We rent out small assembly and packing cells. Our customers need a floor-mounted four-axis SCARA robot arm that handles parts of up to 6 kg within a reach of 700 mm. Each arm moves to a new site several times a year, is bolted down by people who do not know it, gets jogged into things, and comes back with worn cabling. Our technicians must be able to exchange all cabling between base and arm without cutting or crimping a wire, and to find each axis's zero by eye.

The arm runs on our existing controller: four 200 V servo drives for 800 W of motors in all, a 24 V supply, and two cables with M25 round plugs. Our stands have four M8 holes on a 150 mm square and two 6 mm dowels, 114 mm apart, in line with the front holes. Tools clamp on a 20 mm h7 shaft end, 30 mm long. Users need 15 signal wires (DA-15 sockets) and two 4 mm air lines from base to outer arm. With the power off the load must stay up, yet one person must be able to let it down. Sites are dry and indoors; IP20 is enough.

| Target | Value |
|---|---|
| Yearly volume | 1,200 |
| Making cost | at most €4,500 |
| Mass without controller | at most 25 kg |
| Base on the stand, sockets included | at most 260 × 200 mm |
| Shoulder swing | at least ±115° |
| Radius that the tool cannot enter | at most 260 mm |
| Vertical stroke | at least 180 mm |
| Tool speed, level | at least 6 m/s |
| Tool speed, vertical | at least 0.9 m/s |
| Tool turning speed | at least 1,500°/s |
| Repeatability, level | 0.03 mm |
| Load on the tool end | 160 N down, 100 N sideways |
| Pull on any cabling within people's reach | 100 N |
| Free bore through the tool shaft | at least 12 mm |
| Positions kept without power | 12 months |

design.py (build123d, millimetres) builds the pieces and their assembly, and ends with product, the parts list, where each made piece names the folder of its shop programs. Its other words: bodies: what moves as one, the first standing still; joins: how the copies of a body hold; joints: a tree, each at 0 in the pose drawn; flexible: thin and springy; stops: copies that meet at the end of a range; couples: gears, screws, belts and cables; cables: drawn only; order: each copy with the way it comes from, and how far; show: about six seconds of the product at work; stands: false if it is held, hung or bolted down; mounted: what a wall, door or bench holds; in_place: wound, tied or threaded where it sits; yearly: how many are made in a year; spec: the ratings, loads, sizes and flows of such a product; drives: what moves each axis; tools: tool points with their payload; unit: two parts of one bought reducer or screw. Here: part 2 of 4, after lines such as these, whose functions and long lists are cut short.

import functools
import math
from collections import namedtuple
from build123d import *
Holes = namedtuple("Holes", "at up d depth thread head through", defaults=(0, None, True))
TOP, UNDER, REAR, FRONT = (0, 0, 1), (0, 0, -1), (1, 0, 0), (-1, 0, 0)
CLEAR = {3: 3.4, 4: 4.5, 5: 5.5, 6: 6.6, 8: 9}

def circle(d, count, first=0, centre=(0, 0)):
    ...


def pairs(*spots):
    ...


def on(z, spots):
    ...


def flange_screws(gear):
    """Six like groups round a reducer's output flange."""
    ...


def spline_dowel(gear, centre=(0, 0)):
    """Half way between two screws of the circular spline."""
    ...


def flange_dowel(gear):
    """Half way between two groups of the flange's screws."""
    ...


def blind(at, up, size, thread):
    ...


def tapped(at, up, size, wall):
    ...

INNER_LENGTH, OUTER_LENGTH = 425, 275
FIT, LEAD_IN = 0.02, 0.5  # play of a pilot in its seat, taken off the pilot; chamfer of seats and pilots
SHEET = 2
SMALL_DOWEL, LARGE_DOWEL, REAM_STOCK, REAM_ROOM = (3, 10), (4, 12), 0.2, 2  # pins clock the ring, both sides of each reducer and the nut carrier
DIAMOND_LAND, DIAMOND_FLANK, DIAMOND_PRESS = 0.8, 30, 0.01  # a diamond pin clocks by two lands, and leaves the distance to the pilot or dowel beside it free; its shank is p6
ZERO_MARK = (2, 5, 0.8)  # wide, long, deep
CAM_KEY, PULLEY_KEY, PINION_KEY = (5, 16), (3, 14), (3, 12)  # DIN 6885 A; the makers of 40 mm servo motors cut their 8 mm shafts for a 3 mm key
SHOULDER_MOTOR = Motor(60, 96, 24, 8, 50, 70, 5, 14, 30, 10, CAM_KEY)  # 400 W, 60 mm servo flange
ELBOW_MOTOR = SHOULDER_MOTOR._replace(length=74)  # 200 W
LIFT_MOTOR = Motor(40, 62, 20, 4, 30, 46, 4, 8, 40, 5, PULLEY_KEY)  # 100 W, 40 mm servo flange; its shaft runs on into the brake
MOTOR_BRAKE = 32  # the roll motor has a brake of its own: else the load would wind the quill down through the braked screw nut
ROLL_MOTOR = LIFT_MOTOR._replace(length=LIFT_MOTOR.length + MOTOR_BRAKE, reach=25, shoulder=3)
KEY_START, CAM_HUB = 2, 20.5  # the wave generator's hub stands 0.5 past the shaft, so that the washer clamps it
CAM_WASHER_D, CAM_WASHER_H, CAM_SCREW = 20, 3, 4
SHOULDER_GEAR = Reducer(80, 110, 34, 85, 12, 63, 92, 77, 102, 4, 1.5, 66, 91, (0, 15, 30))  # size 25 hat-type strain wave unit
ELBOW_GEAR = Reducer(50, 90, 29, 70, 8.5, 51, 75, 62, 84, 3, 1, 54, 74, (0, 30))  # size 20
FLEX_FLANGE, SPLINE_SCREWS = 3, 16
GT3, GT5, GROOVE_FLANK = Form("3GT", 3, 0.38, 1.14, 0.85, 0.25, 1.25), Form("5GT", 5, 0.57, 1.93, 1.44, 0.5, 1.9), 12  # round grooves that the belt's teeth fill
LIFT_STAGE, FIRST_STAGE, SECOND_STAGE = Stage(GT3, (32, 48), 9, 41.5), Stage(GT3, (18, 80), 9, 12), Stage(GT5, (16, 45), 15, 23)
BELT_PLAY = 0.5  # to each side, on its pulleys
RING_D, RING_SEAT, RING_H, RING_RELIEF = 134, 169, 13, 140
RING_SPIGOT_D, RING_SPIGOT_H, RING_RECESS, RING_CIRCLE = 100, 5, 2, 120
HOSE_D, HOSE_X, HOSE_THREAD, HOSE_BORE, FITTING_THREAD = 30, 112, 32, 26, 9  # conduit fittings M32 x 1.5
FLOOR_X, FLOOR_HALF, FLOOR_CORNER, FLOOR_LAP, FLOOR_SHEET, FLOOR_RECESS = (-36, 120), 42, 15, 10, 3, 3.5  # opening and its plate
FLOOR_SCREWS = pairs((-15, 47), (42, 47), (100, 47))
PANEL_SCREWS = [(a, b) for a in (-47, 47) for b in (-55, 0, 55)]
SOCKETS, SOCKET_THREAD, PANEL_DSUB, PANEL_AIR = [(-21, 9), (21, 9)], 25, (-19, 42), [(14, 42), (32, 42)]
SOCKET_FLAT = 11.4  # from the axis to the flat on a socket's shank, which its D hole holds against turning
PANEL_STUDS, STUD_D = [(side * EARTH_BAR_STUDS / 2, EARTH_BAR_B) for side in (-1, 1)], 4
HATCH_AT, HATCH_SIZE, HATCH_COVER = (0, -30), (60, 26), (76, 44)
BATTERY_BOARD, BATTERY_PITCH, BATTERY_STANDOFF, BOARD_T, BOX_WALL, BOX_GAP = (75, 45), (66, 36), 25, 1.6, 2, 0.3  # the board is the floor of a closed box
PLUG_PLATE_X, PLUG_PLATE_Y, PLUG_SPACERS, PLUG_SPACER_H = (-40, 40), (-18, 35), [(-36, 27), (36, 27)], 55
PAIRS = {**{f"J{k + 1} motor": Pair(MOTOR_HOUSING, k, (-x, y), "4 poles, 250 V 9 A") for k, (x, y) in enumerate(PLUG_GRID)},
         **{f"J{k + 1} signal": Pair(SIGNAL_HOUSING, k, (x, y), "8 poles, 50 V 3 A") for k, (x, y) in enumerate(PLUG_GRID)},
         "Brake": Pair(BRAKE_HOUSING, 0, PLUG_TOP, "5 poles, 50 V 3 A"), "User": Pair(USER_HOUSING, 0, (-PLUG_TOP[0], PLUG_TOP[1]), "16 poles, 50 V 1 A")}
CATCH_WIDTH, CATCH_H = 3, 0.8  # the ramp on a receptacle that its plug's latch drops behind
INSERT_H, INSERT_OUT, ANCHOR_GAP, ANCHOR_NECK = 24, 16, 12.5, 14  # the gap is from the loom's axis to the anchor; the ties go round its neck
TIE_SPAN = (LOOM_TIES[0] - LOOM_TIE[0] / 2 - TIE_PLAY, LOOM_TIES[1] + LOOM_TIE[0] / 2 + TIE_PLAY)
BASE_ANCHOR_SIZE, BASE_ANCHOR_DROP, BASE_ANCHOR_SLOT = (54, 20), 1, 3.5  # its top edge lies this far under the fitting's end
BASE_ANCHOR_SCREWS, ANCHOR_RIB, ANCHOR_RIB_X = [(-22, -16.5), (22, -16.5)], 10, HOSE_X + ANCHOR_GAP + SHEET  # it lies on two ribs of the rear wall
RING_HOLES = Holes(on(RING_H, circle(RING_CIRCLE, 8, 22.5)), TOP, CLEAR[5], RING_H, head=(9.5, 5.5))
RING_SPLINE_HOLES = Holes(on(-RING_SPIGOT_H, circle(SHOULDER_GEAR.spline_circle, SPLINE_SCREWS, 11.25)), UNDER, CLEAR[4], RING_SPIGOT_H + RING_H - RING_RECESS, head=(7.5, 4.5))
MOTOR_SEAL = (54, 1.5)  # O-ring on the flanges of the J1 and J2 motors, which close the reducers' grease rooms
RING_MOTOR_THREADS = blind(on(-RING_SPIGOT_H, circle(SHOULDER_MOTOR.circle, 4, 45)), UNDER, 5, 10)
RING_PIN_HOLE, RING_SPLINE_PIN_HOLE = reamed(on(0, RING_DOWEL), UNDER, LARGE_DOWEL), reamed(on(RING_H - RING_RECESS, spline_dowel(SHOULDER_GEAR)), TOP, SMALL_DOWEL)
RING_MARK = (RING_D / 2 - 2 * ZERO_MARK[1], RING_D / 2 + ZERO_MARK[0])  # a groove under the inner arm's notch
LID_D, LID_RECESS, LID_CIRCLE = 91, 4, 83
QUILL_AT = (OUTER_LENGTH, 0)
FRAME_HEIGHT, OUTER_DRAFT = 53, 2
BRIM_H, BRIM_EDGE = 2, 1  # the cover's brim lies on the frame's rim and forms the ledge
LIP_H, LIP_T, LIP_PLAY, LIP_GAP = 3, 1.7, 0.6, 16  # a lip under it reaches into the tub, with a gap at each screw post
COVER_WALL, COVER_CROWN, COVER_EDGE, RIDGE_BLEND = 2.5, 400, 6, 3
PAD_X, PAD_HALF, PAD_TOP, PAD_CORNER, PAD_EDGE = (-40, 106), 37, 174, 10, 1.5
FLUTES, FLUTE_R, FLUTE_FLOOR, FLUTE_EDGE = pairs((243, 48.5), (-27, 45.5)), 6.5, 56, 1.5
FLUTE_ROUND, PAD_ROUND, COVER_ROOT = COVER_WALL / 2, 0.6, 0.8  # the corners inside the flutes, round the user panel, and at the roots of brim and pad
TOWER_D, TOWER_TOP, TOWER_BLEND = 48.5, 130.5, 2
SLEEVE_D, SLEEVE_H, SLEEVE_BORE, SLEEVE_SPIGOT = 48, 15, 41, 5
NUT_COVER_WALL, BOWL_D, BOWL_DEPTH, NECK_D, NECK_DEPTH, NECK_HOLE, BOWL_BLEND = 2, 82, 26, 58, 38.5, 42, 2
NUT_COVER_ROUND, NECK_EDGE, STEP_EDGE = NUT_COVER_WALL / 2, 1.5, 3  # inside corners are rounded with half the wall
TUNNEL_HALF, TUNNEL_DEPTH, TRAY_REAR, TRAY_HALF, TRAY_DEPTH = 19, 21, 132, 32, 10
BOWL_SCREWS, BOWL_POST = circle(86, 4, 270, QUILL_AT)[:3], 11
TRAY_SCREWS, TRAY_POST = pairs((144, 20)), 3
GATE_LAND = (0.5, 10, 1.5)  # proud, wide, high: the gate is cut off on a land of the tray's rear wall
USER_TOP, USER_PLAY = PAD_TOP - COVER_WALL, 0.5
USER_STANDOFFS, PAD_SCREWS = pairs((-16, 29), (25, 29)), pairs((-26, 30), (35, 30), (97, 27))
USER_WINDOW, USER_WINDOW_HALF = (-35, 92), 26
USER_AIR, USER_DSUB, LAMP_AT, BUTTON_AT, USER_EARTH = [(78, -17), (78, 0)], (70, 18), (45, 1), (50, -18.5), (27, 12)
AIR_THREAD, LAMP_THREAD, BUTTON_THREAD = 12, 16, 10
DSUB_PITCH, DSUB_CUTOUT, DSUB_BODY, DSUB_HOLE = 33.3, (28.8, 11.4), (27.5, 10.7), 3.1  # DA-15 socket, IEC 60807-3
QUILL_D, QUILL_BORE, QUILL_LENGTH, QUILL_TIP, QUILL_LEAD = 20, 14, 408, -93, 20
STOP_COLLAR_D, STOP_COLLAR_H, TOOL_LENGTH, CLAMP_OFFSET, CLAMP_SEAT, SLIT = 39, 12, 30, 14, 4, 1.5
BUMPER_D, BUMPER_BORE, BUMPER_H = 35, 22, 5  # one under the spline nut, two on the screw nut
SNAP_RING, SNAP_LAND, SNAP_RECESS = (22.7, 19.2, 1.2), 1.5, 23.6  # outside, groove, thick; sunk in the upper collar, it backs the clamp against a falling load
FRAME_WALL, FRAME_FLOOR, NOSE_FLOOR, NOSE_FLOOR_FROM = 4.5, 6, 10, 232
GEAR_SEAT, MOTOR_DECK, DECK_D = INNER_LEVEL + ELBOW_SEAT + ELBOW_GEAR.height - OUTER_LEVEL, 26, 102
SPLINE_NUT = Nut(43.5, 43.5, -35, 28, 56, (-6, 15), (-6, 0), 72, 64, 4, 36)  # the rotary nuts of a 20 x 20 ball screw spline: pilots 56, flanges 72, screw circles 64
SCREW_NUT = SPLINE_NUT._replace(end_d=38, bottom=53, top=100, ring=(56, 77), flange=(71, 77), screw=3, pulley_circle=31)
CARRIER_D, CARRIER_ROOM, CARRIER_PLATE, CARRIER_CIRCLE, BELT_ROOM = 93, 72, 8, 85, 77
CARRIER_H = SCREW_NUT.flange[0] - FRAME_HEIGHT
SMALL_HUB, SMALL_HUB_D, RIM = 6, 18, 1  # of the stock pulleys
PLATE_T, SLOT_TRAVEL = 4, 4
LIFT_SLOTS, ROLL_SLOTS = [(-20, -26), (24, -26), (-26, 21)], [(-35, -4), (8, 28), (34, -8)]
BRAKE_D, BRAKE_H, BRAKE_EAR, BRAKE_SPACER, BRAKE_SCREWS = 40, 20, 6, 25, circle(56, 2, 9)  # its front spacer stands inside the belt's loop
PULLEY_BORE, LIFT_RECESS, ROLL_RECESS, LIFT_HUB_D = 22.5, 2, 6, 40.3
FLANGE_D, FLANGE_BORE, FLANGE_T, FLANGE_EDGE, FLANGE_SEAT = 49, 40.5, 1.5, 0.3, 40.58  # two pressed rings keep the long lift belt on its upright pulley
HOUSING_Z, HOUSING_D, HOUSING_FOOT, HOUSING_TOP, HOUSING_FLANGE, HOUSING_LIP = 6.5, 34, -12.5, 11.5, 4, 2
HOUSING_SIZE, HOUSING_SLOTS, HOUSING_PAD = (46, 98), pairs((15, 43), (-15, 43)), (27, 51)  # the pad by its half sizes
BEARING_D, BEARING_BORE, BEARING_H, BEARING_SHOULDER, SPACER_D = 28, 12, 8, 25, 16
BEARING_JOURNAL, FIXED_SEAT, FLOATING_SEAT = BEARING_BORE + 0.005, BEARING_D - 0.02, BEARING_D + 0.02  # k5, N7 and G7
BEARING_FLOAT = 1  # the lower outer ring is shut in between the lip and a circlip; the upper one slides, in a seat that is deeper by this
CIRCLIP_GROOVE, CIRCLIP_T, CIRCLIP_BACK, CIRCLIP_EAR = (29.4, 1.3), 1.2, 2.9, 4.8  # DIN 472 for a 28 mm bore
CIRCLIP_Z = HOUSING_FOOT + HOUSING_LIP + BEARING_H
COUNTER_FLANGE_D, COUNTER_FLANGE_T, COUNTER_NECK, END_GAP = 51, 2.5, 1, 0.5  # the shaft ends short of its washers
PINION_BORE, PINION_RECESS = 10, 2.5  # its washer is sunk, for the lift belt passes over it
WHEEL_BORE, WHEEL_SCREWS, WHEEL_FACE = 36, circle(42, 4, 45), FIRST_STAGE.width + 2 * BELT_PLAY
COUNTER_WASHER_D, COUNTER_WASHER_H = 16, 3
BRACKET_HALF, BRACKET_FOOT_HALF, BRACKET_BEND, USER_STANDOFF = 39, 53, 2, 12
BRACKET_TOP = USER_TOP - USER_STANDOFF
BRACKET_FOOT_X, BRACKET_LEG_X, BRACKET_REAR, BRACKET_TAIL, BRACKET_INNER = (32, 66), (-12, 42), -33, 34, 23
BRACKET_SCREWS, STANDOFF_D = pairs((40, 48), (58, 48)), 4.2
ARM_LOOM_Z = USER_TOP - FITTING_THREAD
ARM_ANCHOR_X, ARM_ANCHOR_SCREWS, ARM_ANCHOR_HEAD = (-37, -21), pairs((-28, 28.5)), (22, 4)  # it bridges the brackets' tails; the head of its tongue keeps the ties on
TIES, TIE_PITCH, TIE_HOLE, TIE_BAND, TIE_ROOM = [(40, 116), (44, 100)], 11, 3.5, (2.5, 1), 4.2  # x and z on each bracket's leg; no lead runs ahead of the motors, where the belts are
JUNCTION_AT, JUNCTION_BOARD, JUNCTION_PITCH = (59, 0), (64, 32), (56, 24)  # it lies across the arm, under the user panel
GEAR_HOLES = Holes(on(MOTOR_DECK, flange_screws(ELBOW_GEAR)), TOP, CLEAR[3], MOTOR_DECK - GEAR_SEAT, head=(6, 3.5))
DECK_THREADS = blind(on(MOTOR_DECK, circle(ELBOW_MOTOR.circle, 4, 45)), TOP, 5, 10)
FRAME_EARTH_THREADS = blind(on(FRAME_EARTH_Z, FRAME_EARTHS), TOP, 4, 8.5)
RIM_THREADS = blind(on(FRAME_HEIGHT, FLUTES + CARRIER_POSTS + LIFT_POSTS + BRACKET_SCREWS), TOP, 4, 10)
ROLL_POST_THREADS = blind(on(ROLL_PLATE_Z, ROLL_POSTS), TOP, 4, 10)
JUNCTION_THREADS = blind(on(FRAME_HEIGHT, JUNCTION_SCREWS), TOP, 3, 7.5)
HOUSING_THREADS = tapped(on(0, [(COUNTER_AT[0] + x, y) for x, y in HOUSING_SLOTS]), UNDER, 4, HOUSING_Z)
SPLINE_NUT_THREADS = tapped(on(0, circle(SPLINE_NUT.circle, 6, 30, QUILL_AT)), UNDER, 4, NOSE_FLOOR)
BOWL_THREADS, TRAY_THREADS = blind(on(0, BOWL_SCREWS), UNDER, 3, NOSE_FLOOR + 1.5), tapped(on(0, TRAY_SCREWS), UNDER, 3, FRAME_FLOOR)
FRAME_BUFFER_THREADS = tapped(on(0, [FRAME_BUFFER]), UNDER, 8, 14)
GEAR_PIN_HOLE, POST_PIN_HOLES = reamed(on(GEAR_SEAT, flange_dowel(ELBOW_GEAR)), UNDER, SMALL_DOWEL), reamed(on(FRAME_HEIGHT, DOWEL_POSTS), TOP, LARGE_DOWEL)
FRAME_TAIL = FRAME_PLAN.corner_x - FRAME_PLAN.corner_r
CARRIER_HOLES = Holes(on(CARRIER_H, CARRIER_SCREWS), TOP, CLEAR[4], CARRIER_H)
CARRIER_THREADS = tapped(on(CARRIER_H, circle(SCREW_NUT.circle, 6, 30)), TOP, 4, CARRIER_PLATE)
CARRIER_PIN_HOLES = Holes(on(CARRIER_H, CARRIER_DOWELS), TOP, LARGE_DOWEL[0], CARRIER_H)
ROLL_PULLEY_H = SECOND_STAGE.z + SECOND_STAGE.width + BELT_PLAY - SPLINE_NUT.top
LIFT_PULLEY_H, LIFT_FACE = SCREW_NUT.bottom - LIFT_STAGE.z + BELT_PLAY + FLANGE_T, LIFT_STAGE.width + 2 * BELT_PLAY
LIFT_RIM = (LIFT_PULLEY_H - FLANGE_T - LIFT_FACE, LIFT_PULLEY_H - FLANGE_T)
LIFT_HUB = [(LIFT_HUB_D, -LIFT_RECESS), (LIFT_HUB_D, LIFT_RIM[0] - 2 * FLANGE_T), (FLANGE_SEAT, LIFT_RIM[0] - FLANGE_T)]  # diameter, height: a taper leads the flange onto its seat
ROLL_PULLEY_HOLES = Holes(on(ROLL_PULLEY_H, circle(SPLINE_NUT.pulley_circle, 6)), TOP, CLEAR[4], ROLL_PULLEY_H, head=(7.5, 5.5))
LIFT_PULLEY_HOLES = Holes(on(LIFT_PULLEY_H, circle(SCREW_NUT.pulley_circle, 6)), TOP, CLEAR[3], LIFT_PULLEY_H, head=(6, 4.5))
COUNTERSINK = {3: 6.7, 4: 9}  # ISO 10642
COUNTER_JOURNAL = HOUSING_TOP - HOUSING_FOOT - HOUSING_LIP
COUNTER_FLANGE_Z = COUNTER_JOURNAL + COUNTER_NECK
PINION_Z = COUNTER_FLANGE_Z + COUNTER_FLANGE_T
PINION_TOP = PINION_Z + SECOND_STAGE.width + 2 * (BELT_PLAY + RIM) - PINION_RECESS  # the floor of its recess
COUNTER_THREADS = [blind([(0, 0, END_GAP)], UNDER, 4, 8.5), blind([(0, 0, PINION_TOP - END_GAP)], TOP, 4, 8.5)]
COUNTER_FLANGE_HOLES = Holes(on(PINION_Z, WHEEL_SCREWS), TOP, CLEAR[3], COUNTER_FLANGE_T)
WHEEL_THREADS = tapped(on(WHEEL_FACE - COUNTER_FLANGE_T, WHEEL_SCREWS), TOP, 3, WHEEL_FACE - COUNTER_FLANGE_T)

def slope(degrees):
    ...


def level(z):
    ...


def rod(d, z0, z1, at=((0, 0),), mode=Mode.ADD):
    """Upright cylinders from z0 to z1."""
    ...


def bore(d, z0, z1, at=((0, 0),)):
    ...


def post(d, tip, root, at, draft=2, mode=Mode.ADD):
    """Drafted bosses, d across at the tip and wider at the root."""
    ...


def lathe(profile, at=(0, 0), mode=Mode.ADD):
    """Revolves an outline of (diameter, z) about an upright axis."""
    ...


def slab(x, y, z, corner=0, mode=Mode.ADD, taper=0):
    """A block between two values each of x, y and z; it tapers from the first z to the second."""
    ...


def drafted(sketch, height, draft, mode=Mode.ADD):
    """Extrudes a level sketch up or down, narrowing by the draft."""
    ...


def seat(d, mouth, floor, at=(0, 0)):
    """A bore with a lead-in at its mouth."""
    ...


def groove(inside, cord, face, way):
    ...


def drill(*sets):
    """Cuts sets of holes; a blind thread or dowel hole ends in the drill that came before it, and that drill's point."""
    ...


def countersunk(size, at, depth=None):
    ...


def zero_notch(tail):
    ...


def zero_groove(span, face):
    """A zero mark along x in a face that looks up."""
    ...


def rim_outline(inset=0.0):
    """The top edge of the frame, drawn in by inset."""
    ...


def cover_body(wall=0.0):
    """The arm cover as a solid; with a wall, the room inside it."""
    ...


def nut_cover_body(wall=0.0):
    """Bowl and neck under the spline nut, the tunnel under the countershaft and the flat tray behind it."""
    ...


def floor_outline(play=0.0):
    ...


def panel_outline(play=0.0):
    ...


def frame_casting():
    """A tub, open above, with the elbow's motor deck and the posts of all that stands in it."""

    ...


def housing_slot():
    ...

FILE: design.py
def make_frame():
    with BuildPart() as frame:
        add(frame_casting())
        seat(ELBOW_GEAR.d, 0, GEAR_SEAT)
        seat(ELBOW_MOTOR.pilot, MOTOR_DECK, 0)
        groove(*MOTOR_SEAL, MOTOR_DECK, -1)
        seat(SPLINE_NUT.seat, 0, NOSE_FLOOR, QUILL_AT)
        bore(BELT_ROOM, SECOND_STAGE.z - 2, FRAME_HEIGHT, [QUILL_AT])
        zero_notch(FRAME_TAIL)
        extrude(housing_slot(), HOUSING_Z, mode=Mode.SUBTRACT)
        drill(GEAR_HOLES, DECK_THREADS, FRAME_EARTH_THREADS, RIM_THREADS, ROLL_POST_THREADS, JUNCTION_THREADS, GEAR_PIN_HOLE, POST_PIN_HOLES)
        drill(HOUSING_THREADS, SPLINE_NUT_THREADS, BOWL_THREADS, TRAY_THREADS, FRAME_BUFFER_THREADS)
    return frame.part


# ================================================================ mouldings
def cover_outside():
    """What the cavity forms: the skin and its brim, less the panel's window and the screw holes."""
    with BuildPart() as outside:
        drafted(rim_outline(), BRIM_H, OUTER_DRAFT)
        fillet(outside.edges().group_by(Axis.Z)[-1], BRIM_EDGE)
        add(cover_body())
        fillet(outside.edges(Select.NEW).group_by(Axis.Z)[-1], COVER_ROOT)
        slab(USER_WINDOW, (-USER_WINDOW_HALF, USER_WINDOW_HALF), (PAD_TOP, USER_TOP), 6, Mode.SUBTRACT, 2)
        bore(CLEAR[4], FRAME_HEIGHT, FLUTE_FLOOR, FLUTES)
        bore(CLEAR[3], USER_TOP, PAD_TOP, PAD_SCREWS)
    return outside.part


def cover_lip():
    """Centres the cover in the frame and closes the joint."""
    with BuildPart() as lip:
        drafted(rim_outline(FRAME_WALL + LIP_PLAY), -LIP_H, OUTER_DRAFT)
        drafted(rim_outline(FRAME_WALL + LIP_PLAY + LIP_T), -LIP_H, -OUTER_DRAFT, Mode.SUBTRACT)
        post(LIP_GAP, FRAME_HEIGHT, FRAME_HEIGHT - LIP_H, FLUTES, 5, Mode.SUBTRACT)
    return lip.part


def make_arm_cover():
    with BuildPart() as cover:
        add(cover_outside())
        add(cover_body(COVER_WALL), mode=Mode.SUBTRACT)
        add(cover_lip())
    return cover.part


def nut_cover_outside():
    with BuildPart() as outside:
        add(nut_cover_body())
        slab((TRAY_REAR - GATE_LAND[0], TRAY_REAR + 1), (-GATE_LAND[1] / 2, GATE_LAND[1] / 2), (0, -GATE_LAND[2]), taper=1)
        post(8, -BOWL_POST, 0, BOWL_SCREWS, 1.5)
        post(6.2, -BOWL_POST, -BOWL_DEPTH, BOWL_SCREWS, 1.5, Mode.SUBTRACT)
        post(6.2, -TRAY_POST, -TRAY_DEPTH, TRAY_SCREWS, 1.5, Mode.SUBTRACT)
        post(CLEAR[3], 0, -BOWL_POST, BOWL_SCREWS + TRAY_SCREWS, 1, Mode.SUBTRACT)
        bore(NECK_HOLE, -NECK_DEPTH, NUT_COVER_WALL - NECK_DEPTH, [QUILL_AT])
        # the zero mark of J4, for the quill's flat; J3 is zeroed with the lower collar against its bumper
        mark = OUTER_LENGTH - NECK_HOLE / 2
        slab((mark - ZERO_MARK[1], mark + 1), (-ZERO_MARK[0] / 2, ZERO_MARK[0] / 2), (-NECK_DEPTH, 0.5 - NECK_DEPTH), mode=Mode.SUBTRACT, taper=10)
    return outside.part


def nut_cover_inside():
    with BuildPart() as inside:
        add(nut_cover_body(NUT_COVER_WALL))
        post(10, 0, -TRAY_DEPTH, TRAY_SCREWS, 1.5, Mode.SUBTRACT)
        fillet(inside.edges(Select.NEW).group_by(Axis.Z)[0], NUT_COVER_ROUND)
    return inside.part


def make_nut_cover():
    with BuildPart() as cover:
        add(nut_cover_outside())
        add(nut_cover_inside(), mode=Mode.SUBTRACT)
    return cover.part


SLEEVE_SPIGOT_D = TOWER_D - 2 * COVER_WALL - 0.3
SLEEVE_INSIDE = [(SLEEVE_BORE + 2.5, SLEEVE_H), (SLEEVE_BORE + 2.1, 2.2), (SLEEVE_BORE + 0.2, 0.4), (SLEEVE_BORE, -SLEEVE_SPIGOT)]


def make_quill_sleeve():
    """Tops the cover's tower; the upper collar dives through it."""
    with BuildPart() as sleeve:
        lathe([(SLEEVE_SPIGOT_D - 0.2, -SLEEVE_SPIGOT), (SLEEVE_SPIGOT_D, 0), (SLEEVE_D, 0), (SLEEVE_D - 0.5, SLEEVE_H), *SLEEVE_INSIDE])
        fillet(sleeve.edges().group_by(Axis.Z)[-1].sort_by(SortBy.RADIUS)[-1], 0.6)
    return sleeve.part


# ================================================================ turned and milled pieces
def tube(d, hole, z0, z1, edge=0.3):
    """The outline of a ring with its four edges broken."""
    return [(hole + 2 * edge, z0), (d - 2 * edge, z0), (d, z0 + edge), (d, z1 - edge), (d - 2 * edge, z1), (hole + 2 * edge, z1), (hole, z1 - edge), (hole, z0 + edge)]


def make_shoulder_ring():
    """Carries the J1 motor below and the circular spline above."""
    spigot, c = RING_SPIGOT_D - FIT, LEAD_IN
    with BuildPart() as ring:
        lathe([(0, -RING_SPIGOT_H), (spigot - 2 * c, -RING_SPIGOT_H), (spigot, c - RING_SPIGOT_H), (spigot, 0), (RING_D - 2 * c, 0), (RING_D, c), (RING_D, RING_H - c), (RING_D - 2 * c, RING_H), (0, RING_H)])
        seat(SHOULDER_MOTOR.pilot, -RING_SPIGOT_H, RING_H)
        seat(SHOULDER_GEAR.spline_d, RING_H, RING_H - RING_RECESS)
        groove(*MOTOR_SEAL, -RING_SPIGOT_H, 1)
        zero_groove(RING_MARK, RING_H)
        drill(RING_HOLES, RING_SPLINE_HOLES, RING_MOTOR_THREADS, RING_PIN_HOLE, RING_SPLINE_PIN_HOLE)
    return ring.part


def make_counter_washer():
    """One clamps the bearings' inner rings and their spacer, one the pinion."""
    with BuildPart() as washer:
        lathe(tube(COUNTER_WASHER_D, CLEAR[4], 0, COUNTER_WASHER_H))
        countersunk(4, [(0, 0, COUNTER_WASHER_H)])
    return washer.part


def make_cam_washer():
    """Clamps a wave generator on its motor shaft."""
    with BuildPart() as washer:
        lathe(tube(CAM_WASHER_D, CLEAR[CAM_SCREW], 0, CAM_WASHER_H))
    return washer.part


CLAMP_HOLE = Holes([(CLAMP_OFFSET, CLAMP_SEAT, STOP_COLLAR_H / 2)], (0, 1, 0), CLEAR[4], CLAMP_SEAT)
CLAMP_THREAD = tapped([(CLAMP_OFFSET, -SLIT / 2, STOP_COLLAR_H / 2)], (0, 1, 0), 4, 15)
CLAMP_HEAD_D, SNAP_Z = 8, STOP_COLLAR_H - SNAP_LAND - SNAP_RING[2]


def clamp_seat():
    """The seat of the screw's head, open to the rim."""
    with BuildSketch(Plane(CLAMP_HOLE.at[0], x_dir=REAR, z_dir=CLAMP_HOLE.up), mode=Mode.PRIVATE) as outline:
        SlotCenterPoint((CLAMP_HEAD_D / 2, 0), (0, 0), CLAMP_HEAD_D)
    return outline.sketch


def make_stop_collar():
    """A slit collar that one screw draws shut on the quill."""
    with BuildPart() as collar:
        lathe(tube(STOP_COLLAR_D, QUILL_D, 0, STOP_COLLAR_H, LEAD_IN))
        seat(SNAP_RECESS, STOP_COLLAR_H, SNAP_Z)
        slab((0, STOP_COLLAR_D), (-SLIT / 2, SLIT / 2), (0, STOP_COLLAR_H), mode=Mode.SUBTRACT)
        drill(CLAMP_HOLE, CLAMP_THREAD)
        extrude(clamp_seat(), STOP_COLLAR_D / 2, CLAMP_HOLE.up, mode=Mode.SUBTRACT)
    return collar.part


def make_nut_carrier():
    """Holds the screw nut over the spline nut, on a dowel and a diamond pin."""
    c = LEAD_IN
    with BuildPart() as carrier:
        lathe([(0, 0), (CARRIER_D - 2 * c, 0), (CARRIER_D, c), (CARRIER_D, CARRIER_H - c), (CARRIER_D - 2 * c, CARRIER_H), (0, CARRIER_H)])
        seat(CARRIER_ROOM, 0, CARRIER_H - CARRIER_PLATE)
        seat(SCREW_NUT.seat, CARRIER_H, 0)
        drill(CARRIER_HOLES, CARRIER_THREADS, CARRIER_PIN_HOLES)
    return carrier.part


def tip_d(form, teeth):
    return teeth * form.pitch / math.pi - 2 * form.pitch_line


@functools.cache
def pulley_section(form, teeth):
    """Stock pulley bar: grooves with a round root and rounded tips; the first tooth points along x."""
    tip, flank = tip_d(form, teeth) / 2, Vector(1, 0).rotate(Axis.Z, GROOVE_FLANK)
    root = Vector(tip - form.depth, 0)
    foot = root + Vector(1 - flank.Y, flank.X) * form.root_r
    mouth = foot + flank * form.depth
    with BuildSketch(mode=Mode.PRIVATE) as gap:
        with BuildLine():
            ThreePointArc(foot, root, (foot.X, -foot.Y))
            Polyline(foot, mouth, (mouth.X, -mouth.Y), (foot.X, -foot.Y))
        make_face()
    with BuildSketch(mode=Mode.PRIVATE) as section:
        Circle(tip)
        with PolarLocations(0, teeth, 180 / teeth):
            add(gap.sketch, mode=Mode.SUBTRACT)
        fillet([v for v in section.vertices() if math.hypot(v.X, v.Y) > tip - 0.01 and abs(v.Y) > 0.01], form.tip_r)
    return section.sketch


def toothed(form, teeth, z0, z1):
    extrude(Pos(0, 0, z0) * pulley_section(form, teeth), z1 - z0, TOP)


def make_roll_pulley():
    """Sits on the spline nut (origin: the face that bears on it)."""
    with BuildPart() as pulley:
        toothed(SECOND_STAGE.form, SECOND_STAGE.teeth[1], -ROLL_RECESS, ROLL_PULLEY_H)
        seat(SPLINE_NUT.end_d, -ROLL_RECESS, 0)
        seat(PULLEY_BORE, ROLL_PULLEY_H, 0)
        drill(ROLL_PULLEY_HOLES)
    return pulley.part


def make_lift_pulley():
    """Hangs under the screw nut (origin: the face that bears on it)."""
    with BuildPart() as pulley:
        toothed(LIFT_STAGE.form, LIFT_STAGE.teeth[1], *LIFT_RIM)
        lathe([(0, -LIFT_RECESS), *LIFT_HUB, (FLANGE_SEAT, LIFT_PULLEY_H), (0, LIFT_PULLEY_H)])
        seat(SCREW_NUT.end_d, -LIFT_RECESS, 0)
        seat(PULLEY_BORE, LIFT_PULLEY_H, 0)
        drill(LIFT_PULLEY_HOLES)
    return pulley.part


def make_pulley_flange():
    """Its chamfered face goes on first and lies toward the belt."""
    with BuildPart() as flange:
        rod(FLANGE_D, 0, FLANGE_T)
        bore(FLANGE_BORE, 0, FLANGE_T)
        chamfer(flange.edges().group_by(Axis.Z)[-1], FLANGE_EDGE)
    return flange.part


def keyway(shaft, key, z0, z1):
    """The hub's keyway for a DIN 6885 key, along x."""
    slab((0, keyway_top(shaft, key)), (-keyway_width(key) / 2, keyway_width(key) / 2), (z0, z1), mode=Mode.SUBTRACT)


def keyway_width(key):
    return key[0] + FIT


def keyway_top(shaft, key):
    return shaft / 2 + 0.4 * key[0] + 0.2


def key_floor(shaft, key):
    return shaft / 2 - 0.6 * key[0]


def key_place(shaft, key, z):
    """The floor of a shaft's keyseat, which begins at z."""
    return Plane((key_floor(shaft, key), 0, z + key[1] / 2), x_dir=TOP, z_dir=REAR)


def keyseat(shaft, key, z):
    with BuildSketch(key_place(shaft, key, z), mode=Mode.PRIVATE) as slot:
        SlotOverall(key[1], key[0])
    extrude(slot.sketch, key[0], mode=Mode.SUBTRACT)


def make_counter_wheel():
    """The large pulley of the first roll stage: a ring that hangs from the countershaft's flange, round the upper bearing."""
    with BuildPart() as wheel:
        toothed(FIRST_STAGE.form, FIRST_STAGE.teeth[1], 0, WHEEL_FACE)
        seat(COUNTER_FLANGE_D, WHEEL_FACE, WHEEL_FACE - COUNTER_FLANGE_T)
        seat(WHEEL_BORE, 0, WHEEL_FACE)
        drill(WHEEL_THREADS)
    return wheel.part


# both halves of the countershaft as (diameter, z), each from its free end
JOURNAL_END = [(BEARING_JOURNAL - 2 * LEAD_IN, END_GAP), (BEARING_JOURNAL, END_GAP + LEAD_IN), (BEARING_JOURNAL, COUNTER_JOURNAL), (SPACER_D, COUNTER_JOURNAL), (SPACER_D, COUNTER_FLANGE_Z),
               (COUNTER_FLANGE_D - FIT - 0.6, COUNTER_FLANGE_Z), (COUNTER_FLANGE_D - FIT, COUNTER_FLANGE_Z + 0.3)]
PINION_END = [(PINION_BORE - FIT - 2 * LEAD_IN, PINION_TOP - END_GAP), (PINION_BORE - FIT, PINION_TOP - END_GAP - LEAD_IN), (PINION_BORE - FIT, PINION_Z), (COUNTER_FLANGE_D - FIT, PINION_Z)]


def make_countershaft():
    """The large pulley is screwed to its flange; the steel pinion is keyed and clamped against that flange."""
    with BuildPart() as shaft:
        lathe([(0, END_GAP), *JOURNAL_END, *PINION_END[::-1], (0, PINION_TOP - END_GAP)])
        keyseat(PINION_BORE, PINION_KEY, PINION_Z + KEY_START)
        drill(*COUNTER_THREADS)
        countersunk(3, COUNTER_FLANGE_HOLES.at)
    return shaft.part


SPACER_H, SPACER_BORE = COUNTER_JOURNAL - 2 * BEARING_H, BEARING_BORE + 0.2


def make_bearing_spacer():
    with BuildPart() as spacer:
        lathe(tube(SPACER_D, SPACER_BORE, 0, SPACER_H, 0.2))
    return spacer.part


def slots(spots, size=4):
    with Locations(*spots):
        SlotCenterToCenter(SLOT_TRAVEL, CLEAR[size], mode=Mode.SUBTRACT)

def housing_outline():
    with BuildSketch(mode=Mode.PRIVATE) as outline:
        RectangleRounded(*HOUSING_SIZE, 6)
        slots(HOUSING_SLOTS)
    return outline.sketch


def make_counter_housing():
    """Slides on the frame's floor to tension the second roll belt."""
    with BuildPart() as housing:
        extrude(housing_outline(), HOUSING_FLANGE)
        rod(HOUSING_D, HOUSING_FOOT, HOUSING_TOP)
        bore(BEARING_SHOULDER, HOUSING_FOOT, HOUSING_TOP)
        bore(FIXED_SEAT, HOUSING_FOOT + HOUSING_LIP, HOUSING_TOP)
        seat(FLOATING_SEAT, HOUSING_TOP, HOUSING_TOP - BEARING_H - BEARING_FLOAT)
        bore(CIRCLIP_GROOVE[0], CIRCLIP_Z, CIRCLIP_Z + CIRCLIP_GROOVE[1])
    return housing.part


# ================================================================ sheet pieces
def pierce(d, spots):
    with Locations(*spots):
        Circle(d / 2, mode=Mode.SUBTRACT)


def flat_piece(outline, thickness, *sets):
    with BuildPart() as piece:
        extrude(outline, thickness)
        drill(*sets)
    return piece.part


def motor_screws(motor):
    return circle(motor.circle, 4 if motor.side > 40 else 2, 45)


def motor_plate_outline(corners, spots):
    with BuildSketch(mode=Mode.PRIVATE) as outline:
        Polygon(*corners, align=None)
        fillet(outline.vertices(), 5)
        pierce(ROLL_MOTOR.pilot + 0.3, [(0, 0)])
        slots(spots)
    return outline.sketch


MOTOR_THREADS = tapped(on(PLATE_T, motor_screws(LIFT_MOTOR)), TOP, 4, PLATE_T)
BRAKE_THREADS = tapped(on(PLATE_T, BRAKE_SCREWS), TOP, 3, PLATE_T)


def lift_plate_outline():
    return motor_plate_outline([(33, -32), (33, 22), (-13, 22), (-19, 27), (-34, 27), (-34, -32)], LIFT_SLOTS)


def roll_plate_outline():
    return motor_plate_outline([(43, -15), (43, -2), (18, 34), (-3, 34), (-43, 0), (-43, -10), (-20, -22), (20, -22)], ROLL_SLOTS)


def make_lift_plate():
    """Carries the lift motor above and the brake below; its slots tension the belt."""
    return flat_piece(lift_plate_outline(), PLATE_T, MOTOR_THREADS, BRAKE_THREADS)


def make_roll_plate():
    return flat_piece(roll_plate_outline(), PLATE_T, MOTOR_THREADS)


def dsub_screws(at):
    return [(at[0] + side * DSUB_PITCH / 2, at[1]) for side in (1, -1)]


def dsub_cutout(at):
    """The standard opening, which runs on into the holes of the jack posts."""
    with Locations(at):
        RectangleRounded(*DSUB_CUTOUT, 2, mode=Mode.SUBTRACT)
        SlotCenterToCenter(DSUB_PITCH, DSUB_HOLE, mode=Mode.SUBTRACT)


def user_panel_outline():
    inset = COVER_WALL + USER_PLAY
    with BuildSketch(mode=Mode.PRIVATE) as outline:
        with Locations((sum(PAD_X) / 2, 0)):
            RectangleRounded(PAD_X[1] - PAD_X[0] - 2 * inset, 2 * (PAD_HALF - inset), PAD_CORNER - inset)
        for thread, spots in ((HOSE_THREAD, [(0, 0)]), (AIR_THREAD, USER_AIR), (LAMP_THREAD, [LAMP_AT]), (BUTTON_THREAD, [BUTTON_AT])):
            pierce(thread + 0.4, spots)
        dsub_cutout(USER_DSUB)
    return outline.sketch


PAD_THREADS, USER_PANEL_HOLES = tapped(on(SHEET, PAD_SCREWS), TOP, 3, SHEET), Holes(on(SHEET, USER_STANDOFFS), TOP, CLEAR[3], SHEET)
USER_STUD_HOLE = Holes(on(SHEET, [USER_EARTH]), TOP, STUD_D, SHEET)


def make_user_panel():
    """Its countersunk screws lie under the cover's pad; its earth stud is clinched in flush, and the seat round it is left bare."""
    with BuildPart() as panel:
        extrude(user_panel_outline(), SHEET)
        drill(PAD_THREADS, USER_STUD_HOLE)
        countersunk(3, USER_PANEL_HOLES.at)
    return panel.part


BATTERY_SCREWS = [(HATCH_AT[0] + x, HATCH_AT[1] + y) for x, y in pairs(*[(s * BATTERY_PITCH[0] / 2, BATTERY_PITCH[1] / 2) for s in (1, -1)])]


def socket_hole():
    """A D, with its flat below."""
    with BuildSketch(mode=Mode.PRIVATE) as hole:
        Circle(SOCKET_THREAD / 2 + 0.2)
        split(bisect_by=Plane.ZX.offset(-SOCKET_FLAT - 0.1))
    return hole.sketch


def connector_panel_outline():
    with BuildSketch(mode=Mode.PRIVATE) as outline:
        add(panel_outline())
        pierce(CLEAR[4], [*PANEL_SCREWS, *PLUG_SPACERS])
        with Locations(*SOCKETS):
            add(socket_hole(), mode=Mode.SUBTRACT)
        pierce(AIR_THREAD + 0.4, PANEL_AIR)
        dsub_cutout(PANEL_DSUB)
        with Locations(HATCH_AT):
            RectangleRounded(*HATCH_SIZE, 3, mode=Mode.SUBTRACT)
    return outline.sketch


BATTERY_STANDOFF_HOLES, PANEL_STUD_HOLES = Holes(on(SHEET, BATTERY_SCREWS), TOP, STANDOFF_D, SHEET), Holes(on(SHEET, PANEL_STUDS), TOP, STUD_D, SHEET)


def make_connector_panel():
    return flat_piece(connector_panel_outline(), SHEET, BATTERY_STANDOFF_HOLES, PANEL_STUD_HOLES)


def battery_cover_outline():
    with BuildSketch(mode=Mode.PRIVATE) as outline:
        RectangleRounded(*HATCH_COVER, 4)
        with GridLocations(*BATTERY_PITCH, 2, 2):
            Circle(CLEAR[3] / 2, mode=Mode.SUBTRACT)
    return outline.sketch


def make_battery_cover():
    """It carries the cell, which comes out with it; its screws go into the outer ends of the battery board's standoffs."""
    return flat_piece(battery_cover_outline(), SHEET)


BOX_H = BATTERY_STANDOFF - SHEET - BOX_GAP


def make_battery_box():
    """A length of plastic tube round the standoffs, from the panel to the board: it shuts the hatch off from the 200 V wiring."""
    with BuildPart() as box:
        with BuildSketch():
            RectangleRounded(*BATTERY_BOARD, BOX_WALL)
            Rectangle(*[side - 2 * BOX_WALL for side in BATTERY_BOARD], mode=Mode.SUBTRACT)
        extrude(amount=BOX_H)
    return box.part


def plug_plate_outline():
    with BuildSketch(mode=Mode.PRIVATE) as outline:
        with Locations((sum(PLUG_PLATE_X) / 2, sum(PLUG_PLATE_Y) / 2)):
            RectangleRounded(PLUG_PLATE_X[1] - PLUG_PLATE_X[0], PLUG_PLATE_Y[1] - PLUG_PLATE_Y[0], 4)
        pierce(CLEAR[4], PLUG_SPACERS)
        for pair in PAIRS.values():  # each opening has a notch that passes the receptacle's catch
            with Locations(pair.at):
                Rectangle(*[side + 0.2 for side in pair.size], mode=Mode.SUBTRACT)
                Rectangle(CATCH_WIDTH + 0.4, pair.size[1] / 2 + CATCH_H + 0.3, align=(Align.CENTER, Align.MIN), mode=Mode.SUBTRACT)
    return outline.sketch


def make_plug_plate():
    return flat_piece(plug_plate_outline(), SHEET)


def base_anchor_outline():
    """Its origin is level with the fitting's end."""
    with BuildSketch(mode=Mode.PRIVATE) as outline:
        with Locations((0, -BASE_ANCHOR_DROP)):
            RectangleRounded(*BASE_ANCHOR_SIZE, 3, align=(Align.CENTER, Align.MAX))
        with Locations((0, -sum(TIE_SPAN) / 2)), GridLocations(ANCHOR_NECK + BASE_ANCHOR_SLOT, 0, 2, 1):
            Rectangle(BASE_ANCHOR_SLOT, TIE_SPAN[1] - TIE_SPAN[0], mode=Mode.SUBTRACT)
    return outline.sketch


BASE_ANCHOR_THREADS = tapped(on(SHEET, BASE_ANCHOR_SCREWS), TOP, 3, SHEET)


def make_base_anchor():
    """The loom's ties pass through its two slots."""
    return flat_piece(base_anchor_outline(), SHEET, BASE_ANCHOR_THREADS)


ARM_ANCHOR_NECK_END = ARM_LOOM_Z - TIE_SPAN[1] - BRACKET_TOP


def arm_anchor_bridge():
    with BuildSketch(mode=Mode.PRIVATE) as bridge:
        with Locations((sum(ARM_ANCHOR_X) / 2, 0)):
            RectangleRounded(ARM_ANCHOR_X[1] - ARM_ANCHOR_X[0], 2 * BRACKET_TAIL, 3)
        pierce(CLEAR[3], ARM_ANCHOR_SCREWS)
    return bridge.sketch


def make_arm_anchor():
    """A bridge with a tongue that is bent down behind the loom (origin: the J2 axis, on the brackets' top)."""
    face, back, root = -ANCHOR_GAP, -ANCHOR_GAP - SHEET, ARM_ANCHOR_X[1]
    with BuildPart() as anchor:
        extrude(arm_anchor_bridge(), SHEET)
        with BuildSketch(Plane.XZ) as section:
            Polygon((root, 0), (back, 0), (back, ARM_ANCHOR_NECK_END), (face, ARM_ANCHOR_NECK_END), (face, SHEET), (root, SHEET), align=None)
            for radius, corner in ((BRACKET_BEND + SHEET, (face, SHEET)), (BRACKET_BEND, (back, 0))):
                fillet(section.vertices().sort_by_distance(corner)[0], radius)
        extrude(amount=ANCHOR_NECK / 2, both=True)
        with BuildSketch(Plane.YZ.offset(back)):
            with Locations((0, ARM_ANCHOR_NECK_END)):
                RectangleRounded(*ARM_ANCHOR_HEAD, 1, align=(Align.CENTER, Align.MAX))
        extrude(amount=SHEET)
    return anchor.part


def make_bottom_plate():
    """Its countersinks face up in its own frame; it is fitted upside down."""
    with BuildPart() as plate:
        extrude(floor_outline(), FLOOR_SHEET)
        countersunk(3, on(FLOOR_SHEET, FLOOR_SCREWS))
    return plate.part


def elbow_lid_outline():
    with BuildSketch(mode=Mode.PRIVATE) as outline:
        Circle(LID_D / 2)
        pierce(CLEAR[3], circle(LID_CIRCLE, 4, 45))
    return outline.sketch


def make_elbow_lid():
    return flat_piece(elbow_lid_outline(), SHEET)


def bumper_outline():
    with BuildSketch(mode=Mode.PRIVATE) as outline:
        Circle(BUMPER_D / 2)
        pierce(BUMPER_BORE, [(0, 0)])
    return outline.sketch


def make_quill_bumper():
    return flat_piece(bumper_outline(), BUMPER_H)


BRACKET_H = BRACKET_TOP - FRAME_HEIGHT
BRACKET_SLANT = (12, BRACKET_H - 12)  # heights between which the legs lean back


def beside(side, points):
    return [p for p in points if p[1] * side > 0]


def bracket_standoff_holes(side):
    return Holes(on(BRACKET_H, beside(side, USER_STANDOFFS)), TOP, STANDOFF_D, SHEET)


def bracket_anchor_thread(side):
    return tapped(on(BRACKET_H, beside(side, ARM_ANCHOR_SCREWS)), TOP, 3, SHEET)


TIE_HOLES = [(x + side * TIE_PITCH / 2, z - FRAME_HEIGHT) for x, z in TIES for side in (1, -1)]


def bracket_tail(side, z=0):
    """The tongue of the top flange that carries the rear standoff and the loom's anchor."""
    with BuildSketch(level(z), mode=Mode.PRIVATE) as tail:
        with Locations(((BRACKET_REAR + BRACKET_LEG_X[1]) / 2, side * (BRACKET_INNER + BRACKET_TAIL) / 2)):
            RectangleRounded(BRACKET_LEG_X[1] - BRACKET_REAR, BRACKET_TAIL - BRACKET_INNER, 3)
    return tail.sketch


def cable_bracket(side):
    """A Z beside the elbow motor; the pair of them leads the pull of the hose from the user panel into the frame."""
    inner, outer, leg, root = BRACKET_BEND, BRACKET_BEND + SHEET, BRACKET_HALF - SHEET, BRACKET_TAIL - 4
    with BuildPart() as bracket:
        with BuildSketch(Plane.YZ) as section:
            corners = [(root, BRACKET_H), (BRACKET_HALF, BRACKET_H), (BRACKET_HALF, SHEET), (BRACKET_FOOT_HALF, SHEET), (BRACKET_FOOT_HALF, 0), (leg, 0), (leg, BRACKET_H - SHEET), (root, BRACKET_H - SHEET)]
            Polygon(*[(side * y, z) for y, z in corners[::-side]], align=None)
            for radius, bent in ((outer, (corners[1], corners[5])), (inner, (corners[2], corners[6]))):
                fillet([v for v in section.vertices() if any(math.dist((abs(v.X), v.Y), p) < 0.01 for p in bent)], radius)
        extrude(amount=100, both=True)
        with BuildSketch(Plane.XZ):
            low, high = BRACKET_SLANT
            front, rear = [[(foot, 0), (foot, low), (top, high), (top, BRACKET_H)] for foot, top in zip(BRACKET_FOOT_X[::-1], BRACKET_LEG_X[::-1])]
            Polygon(*front, *rear[::-1], align=None)
            pierce(TIE_HOLE, TIE_HOLES)
        extrude(amount=BRACKET_FOOT_HALF, both=True, mode=Mode.INTERSECT)
        extrude(bracket_tail(side, BRACKET_H - SHEET), SHEET)
        bore(CLEAR[4], 0, SHEET, beside(side, BRACKET_SCREWS))
        drill(bracket_standoff_holes(side), bracket_anchor_thread(side))
    return bracket.part


def make_left_bracket():
    return cable_bracket(1)


def make_right_bracket():
    return cable_bracket(-1)


def board_outline(size, pitch):
    with BuildSketch(mode=Mode.PRIVATE) as outline:
        RectangleRounded(*size, 2)
        with GridLocations(*pitch, 2, 2):
            Circle(1.6, mode=Mode.SUBTRACT)
    return outline.sketch


def make_battery_board():
    """Backs the four encoders' turn counters."""
    return flat_piece(board_outline(BATTERY_BOARD, BATTERY_PITCH), BOARD_T)


def make_junction_board():
    """Joins both brakes, their release button and the lamp to the 24 V cable, each by a socket of another kind."""
    return flat_piece(board_outline(JUNCTION_BOARD, JUNCTION_PITCH), BOARD_T)


# ================================================================ bought: screws, rings and small hardware
HEADS = {"ISO4762": {3: (5.5, 3, 2.5), 4: (7, 4, 3), 5: (8.5, 5, 4), 6: (10, 6, 5), 8: (13, 8, 6)}, "ISO7380": {3: (5.7, 1.65, 2), 4: (7.6, 2.2, 2.5)},
         "ISO10642": {3: (COUNTERSINK[3], 0, 2), 4: (COUNTERSINK[4], 0, 2.5)}, "ISO4026": {3: (3, 0, 1.5)}}  # across, high, key
SCREWS = {
    "Ring screw": ("ISO4762", 5, 16), "J1 spline screw": ("ISO4762", 4, 30), "J1 flange screw": ("ISO4762", 4, 30),
    "J2 spline screw": ("ISO4762", 3, 25), "J2 flange screw": ("ISO4762", 3, 20), "Large motor screw": ("ISO4762", 5, 16),
    "Cam screw": ("ISO4762", CAM_SCREW, 12), "Stop screw": ("ISO4762", 8, 12), "Buffer screw": ("ISO4762", 8, 16),
    "Spline nut screw": ("ISO4762", 4, 16), "Roll pulley screw": ("ISO4762", 4, 12), "Screw nut screw": ("ISO4762", 4, 12),
    "Lift pulley screw": ("ISO4762", 3, 16), "Carrier screw": ("ISO4762", 4, 25), "Slot screw": ("ISO4762", 4, 12), "Housing screw": ("ISO4762", 4, 10),
    "Small motor screw": ("ISO4762", 4, 8), "Brake screw": ("ISO4762", 3, 35), "Countershaft screw": ("ISO10642", 4, 10), "Wheel screw": ("ISO10642", 3, 10),
    "Pulley set screw": ("ISO4026", 3, 5), "Collar screw": ("ISO4762", 4, 12), "Bracket screw": ("ISO4762", 4, 10),
    "Cover screw": ("ISO4762", 4, 10), "Bowl screw": ("ISO4762", 3, 20), "Tray screw": ("ISO4762", 3, 8),
    "User panel screw": ("ISO10642", 3, 10), "Pad screw": ("ISO7380", 3, 6), "Panel screw": ("ISO7380", 4, 8), "Plug plate screw": ("ISO7380", 4, 8),
    "Earth screw": ("ISO7380", 4, 8), "Board screw": ("ISO7380", 3, 6), "Hatch screw": ("ISO7380", 3, 6),
    "Lid screw": ("ISO7380", 3, 8), "Floor screw": ("ISO10642", 3, 10), "Base anchor screw": ("ISO10642", 3, 20), "Arm anchor screw": ("ISO7380", 3, 6),
}
BRIGHT_SCREWS = ("Stop screw", "Cover screw", "Pad screw", "Bowl screw", "Earth screw")  # zinc plated
STUDS = {"Earth stud": 10, "Earth bar stud": 25}  # self-clinching, M4; their lengths


def hexagon(across, z0, z1, mode=Mode.ADD):
    with BuildSketch(level(z0), mode=Mode.PRIVATE) as flats:
        RegularPolygon(across / 2, 6, major_radius=False)
    extrude(flats.sketch, z1 - z0, mode=mode)


@functools.cache
def make_screw(standard, d, length):
    across, high, key = HEADS[standard][d]
    head = {"ISO4762": [(d, 0), (across, 0), (across, 0.9 * high), (0.9 * across, high)],
            "ISO7380": [(d, 0), (across, 0), (across, 0.15 * high), (0.8 * across, 0.62 * high), (0.48 * across, high)],
            "ISO10642": [(d, (d - across) / 2), (across, 0)], "ISO4026": [(d, 0)]}[standard]
    with BuildPart() as screw:
        lathe([(0, -length), (0.78 * d, -length), (d, 0.11 * d - length), *head, (0, high)])
        hexagon(key, high - (0.55 * high or 1.3), high, Mode.SUBTRACT)
    return screw.part


def make_ring(d, hole, height):
    """Washers, spacers, sleeves and self-clinching standoffs."""
    with BuildPart() as ring:
        rod(d, 0, height)
        bore(hole, 0, height)
    return ring.part


def make_dowel(d, length):
    with BuildPart() as pin:
        rod(d, 0, length)
        chamfer(pin.edges().filter_by(GeomType.CIRCLE), d / 10)
    return pin.part


def make_diamond_pin(d, length):
    """A round shank and a head that is relieved along x; its two lands bear along y."""
    head = d - FIT
    tip = DIAMOND_LAND / 2 + math.sqrt(head**2 - DIAMOND_LAND**2) / 2 * slope(DIAMOND_FLANK)
    with BuildPart() as pin:
        rod(head, length / 2, length)
        chamfer(pin.edges().group_by(Axis.Z)[-1], LEAD_IN)
        with BuildSketch(level(length / 2)):
            Polygon((tip, 0), (0, tip / slope(DIAMOND_FLANK)), (-tip, 0), (0, -tip / slope(DIAMOND_FLANK)), align=None)
        extrude(amount=length / 2, mode=Mode.INTERSECT)
        rod(d + DIAMOND_PRESS, 0, length / 2)
        chamfer(pin.edges().group_by(Axis.Z)[0], d / 10)
    return pin.part


def make_snap_ring():
    outside, inside, thick = SNAP_RING
    with BuildPart() as ring:
        rod(outside, 0, thick)
        bore(inside, 0, thick)
        slab((0, outside), (-1.5, 1.5), (0, thick), mode=Mode.SUBTRACT)
    return ring.part


def make_circlip():
    """A ring for a bore, which tapers from its back to the two ears for the pliers."""
    rim, gap = CIRCLIP_GROOVE[0] / 2, 6
    ears = pairs(*circle(BEARING_D - CIRCLIP_EAR, 1, 26))
    with BuildPart() as ring:
        rod(2 * rim, 0, CIRCLIP_T)
        bore(2 * (rim - 0.8 * CIRCLIP_BACK), 0, CIRCLIP_T, [(0.2 * CIRCLIP_BACK, 0)])
        slab((0, rim), (-gap / 2, gap / 2), (0, CIRCLIP_T), mode=Mode.SUBTRACT)
        rod(CIRCLIP_EAR, 0, CIRCLIP_T, ears)
        bore(2, 0, CIRCLIP_T, ears)
    return ring.part


def make_stud(length):
    with BuildPart() as stud:
        rod(STUD_D, 0, length)
        chamfer(stud.edges().group_by(Axis.Z)[-1], 0.48)
    return stud.part


def make_o_ring(inside, cord):
    with BuildPart() as ring:
        Torus((inside + cord) / 2, cord / 2)
    return ring.part


def make_key(key):
    with BuildPart() as piece:
        with BuildSketch():
            SlotOverall(key[1] - FIT, key[0])
        extrude(amount=key[0])
    return piece.part


def make_bearing_ring(outer):
    with BuildPart() as ring:
        lathe(tube(BEARING_D, 17.6, 0, BEARING_H) if outer else tube(17.1, BEARING_BORE, 0, BEARING_H, 0.1))
    return ring.part


def make_hex_nut(d, across, high):
    """Nuts, and spacers that are tapped through."""
    with BuildPart() as nut:
        hexagon(across, 0, high)
        bore(d, 0, high)
    return nut.part


# ================================================================ bought: motors, reducers, brake
def plug_place(motor, encoder):
    """The cable entry of a motor's power plug or encoder plug; both look away from the shaft."""
    return Vector(motor.side / 2 + 5, motor.side / 5 * (1 if encoder else -1), -motor.length - (4 if encoder else -6))


def plug(motor, encoder):
    x, y, z = plug_place(motor, encoder)
    slab((x - 7, x + 5), (y - 5.5, y + 5.5), (z, z + (3.5 if encoder else 18)), 1.5)
    rod(9, z - 4, z, [(x, y)])


BRAKE_PLUG = plug_place(ROLL_MOTOR, True) + Vector(0, 0, MOTOR_BRAKE + 10)  # the entry of the roll motor's brake plug, which looks toward the shaft


def flange_holes(motor):
    return [(-x, y) for x, y in motor_screws(motor)]


def make_stator(motor):
    """A servo motor's case (origin: its flange face, shaft toward +z)."""
    half, journal = motor.side / 2, motor.shaft + 3
    with BuildPart() as case:
        slab((-half, half), (-half, half), (-motor.length, 0), motor.side / 15)
        bore(HEADS["ISO4762"][motor.screw][0] + 4, -motor.length, -motor.flange, circle(motor.circle + 2, 4, 45))
        bore(0.2 * motor.side, -motor.length, -motor.flange, circle(1.36 * motor.side, 4, 45))
        lathe(tube(motor.pilot - FIT, journal, -1, 2.5, LEAD_IN))
        bore(CLEAR[motor.screw], -motor.flange, 0, flange_holes(motor))
        bore(journal + 0.06, -motor.length, 3)
        bore(half + 1, 12 - motor.length, -12)
        plug(motor, False)
        if motor is ROLL_MOTOR:
            x, y, z = BRAKE_PLUG
            slab((x - 7, x + 4), (y - 4, y + 4), (z - 14, z - 4), 1.5)
            rod(6, z - 4, z, [(x, y)])
    return case.part


def make_encoder(motor):
    """23-bit multi-turn absolute encoder on the motor's rear."""
    rear = -motor.length
    with BuildPart() as cap:
        with BuildSketch(level(rear)) as plan:
            Rectangle(motor.side, motor.side)
            chamfer(plan.vertices(), 0.33 * motor.side)
        extrude(amount=-motor.encoder)
        fillet(cap.edges().group_by(Axis.Z)[0], 2)
        bore(0.6 * motor.side, rear - 0.6 * motor.encoder, rear)
        plug(motor, True)
    return cap.part


def make_rotor(motor):
    """Shaft, magnets and code disc. Each shaft has a shoulder and a keyseat; the large ones a tapped end, the lift motor's a flat for its brake."""
    journal, step, end = motor.shaft + 3, motor.shoulder, motor.reach
    with BuildPart() as rotor:
        lathe([(0, -motor.length - 6), (0.5 * motor.side, -motor.length - 6), (0.5 * motor.side, -motor.length - 5), (journal, -motor.length - 5), (journal, step), (motor.shaft - FIT, step), (motor.shaft - FIT, end - LEAD_IN), (motor.shaft - 1, end), (0, end)])
        rod(motor.side / 2, 12.05 - motor.length, -12.05)
        keyseat(motor.shaft, motor.key, step + KEY_START)
        if motor.side > 40:
            drill(shaft_thread(motor))
        if motor is LIFT_MOTOR:
            slab((SHAFT_FLAT, motor.shaft), (-motor.shaft, motor.shaft), (end - 13, end), mode=Mode.SUBTRACT)
    return rotor.part


SHAFT_FLAT = 3.5


def shaft_thread(motor):
    return blind([(0, 0, motor.reach)], TOP, CAM_SCREW, 11)


def spline_threads(gear):
    return blind(on(gear.spline_h, circle(gear.spline_circle, SPLINE_SCREWS, 11.25)), UNDER, gear.screw, 2.5 * gear.screw)


def flange_threads(gear):
    return blind(on(gear.height - FLEX_FLANGE, flange_screws(gear)), TOP, gear.screw, 2.75 * gear.screw)


def race(gear, play):
    """The V of the crossed roller track, as (diameter, z) from below."""
    middle = (gear.spline_h + gear.height - FLEX_FLANGE) / 2
    return [(gear.race_d + play, middle - 2), (gear.race_d + play + 4, middle), (gear.race_d + play, middle + 2)]


def make_circular_spline(gear):
    """Origin of all parts of a reducer: the circular spline's mounting face."""
    with BuildPart() as spline:
        lathe(tube(gear.spline_d - FIT, gear.gear_d + 0.1, 0, gear.spline_h, LEAD_IN))
        bore(CLEAR[gear.screw], 0, gear.spline_h, circle(gear.spline_circle, SPLINE_SCREWS, 11.25))
        bore(SMALL_DOWEL[0] + FIT, 0, SMALL_DOWEL[1] / 2 + 1, spline_dowel(gear))
        groove(gear.spline_ring, gear.cord, 0, 1)
    return spline.part


def make_inner_race(gear):
    top = gear.height - FLEX_FLANGE - 0.5
    with BuildPart() as ring:
        lathe([(gear.gear_d + 3, gear.spline_h), (gear.race_d, gear.spline_h), *race(gear, 0), (gear.race_d, top), (gear.gear_d + 3, top)])
        drill(spline_threads(gear))
    return ring.part


def make_outer_race(gear):
    top, d = gear.height - FLEX_FLANGE, gear.d - FIT
    with BuildPart() as ring:
        lathe([(gear.race_d + 0.06, gear.spline_h), (d - 1, gear.spline_h), (d, gear.spline_h + 0.5), (d, top), (gear.race_d + 0.06, top), *race(gear, 0.06)[::-1]])
        drill(flange_threads(gear))
        bore(SMALL_DOWEL[0] + FIT, gear.height - SMALL_DOWEL[1] / 2 - 1, top, flange_dowel(gear))
    return ring.part


def make_flexspline(gear):
    """A thin tube with a brim; its teeth are not drawn."""
    top, brim, d = gear.height, gear.height - FLEX_FLANGE, gear.d - FIT
    with BuildPart() as hat:
        lathe([(gear.gear_d - 1.6, 1), (gear.gear_d, 1), (gear.gear_d, top - 2), (gear.flange_ring - 3, top - 2), (gear.flange_ring - 3, brim), (d, brim), (d, top - LEAD_IN), (d - 2 * LEAD_IN, top),
               (gear.flange_ring - 3, top), (gear.flange_ring - 4.6, top - 1.2), (gear.gear_d - 1.6, top - 1.2)])
        bore(CLEAR[gear.screw], brim, top, flange_screws(gear))
        bore(SMALL_DOWEL[0] + FIT, brim, top, flange_dowel(gear))
        groove(gear.flange_ring, gear.cord, top, -1)
    return hat.part


def make_wave_generator(gear, cam):
    """The cam with its flexible bearing, between the heights in cam, and its keyed hub; drawn in the frame of its motor."""
    low, high = sorted(cam)
    hub_foot = SHOULDER_MOTOR.shoulder
    hub_top = hub_foot + CAM_HUB
    with BuildPart() as generator:
        lathe(tube(gear.gear_d - 1.7, 20, low, high))
        rod(28, hub_foot, max(high, hub_top))
        bore(CAM_WASHER_D + 2, hub_top, hub_top + 20)
        seat(SHOULDER_MOTOR.shaft, hub_foot, hub_top)
        keyway(SHOULDER_MOTOR.shaft, CAM_KEY, hub_foot, hub_top)
    return generator.part


BRAKE_DISC = (BRAKE_H - 10, BRAKE_H - 2)


def make_brake_body():
    """Spring-applied brake: coil, armature and friction plate (origin: its underside)."""
    with BuildPart() as body:
        rod(BRAKE_D, 0, BRAKE_H)
        with BuildSketch(level(BRAKE_H - BRAKE_EAR)):
            SlotCenterPoint((0, 0), BRAKE_SCREWS[0], 10)
        extrude(amount=BRAKE_EAR)
        bore(CLEAR[3], 0, BRAKE_H, BRAKE_SCREWS)
        bore(12, 0, BRAKE_H)
        bore(BRAKE_D - 7, BRAKE_DISC[0] - 0.1, BRAKE_DISC[1] + 0.1)
    return body.part


def make_brake_disc():
    """Its D bore slides on the flat of the motor shaft."""
    with BuildPart() as disc:
        rod(BRAKE_D - 8, *BRAKE_DISC)
        bore(LIFT_MOTOR.shaft, *BRAKE_DISC)
        slab((SHAFT_FLAT + FIT, 5), (-5, 5), BRAKE_DISC)
    return disc.part


# ================================================================ bought: belts, small pulleys, quill and nuts
def flanged_width(stage):
    return stage.width + 2 * (BELT_PLAY + RIM)


def set_screw_threads(stage):
    """One over the key and one square to it."""
    z = flanged_width(stage) + SMALL_HUB / 2
    return [tapped([(SMALL_HUB_D / 2 * x, SMALL_HUB_D / 2 * y, z)], (x, y, 0), 3, 6) for x, y in ((1, 0), (0, 1))]


def make_small_pulley(stage, shaft, hub=SMALL_HUB):
    """A flanged stock pulley with a keyway (origin: outside of its first flange); on a motor it has a hub with two set screws, else a recess for a washer."""
    teeth, wide = stage.teeth[0], flanged_width(stage)
    with BuildPart() as pulley:
        toothed(stage.form, teeth, RIM, wide - RIM)
        for z in (0, wide - RIM):
            rod(tip_d(stage.form, teeth) + 2 * stage.form.back + 2, z, z + RIM)
        if hub:
            rod(SMALL_HUB_D, wide, wide + hub)
            drill(*set_screw_threads(stage))
        else:
            bore(COUNTER_WASHER_D + 0.5, wide - PINION_RECESS, wide)
        bore(shaft, 0, wide + hub)
        keyway(shaft, PULLEY_KEY, 0, wide + hub)
    return pulley.part
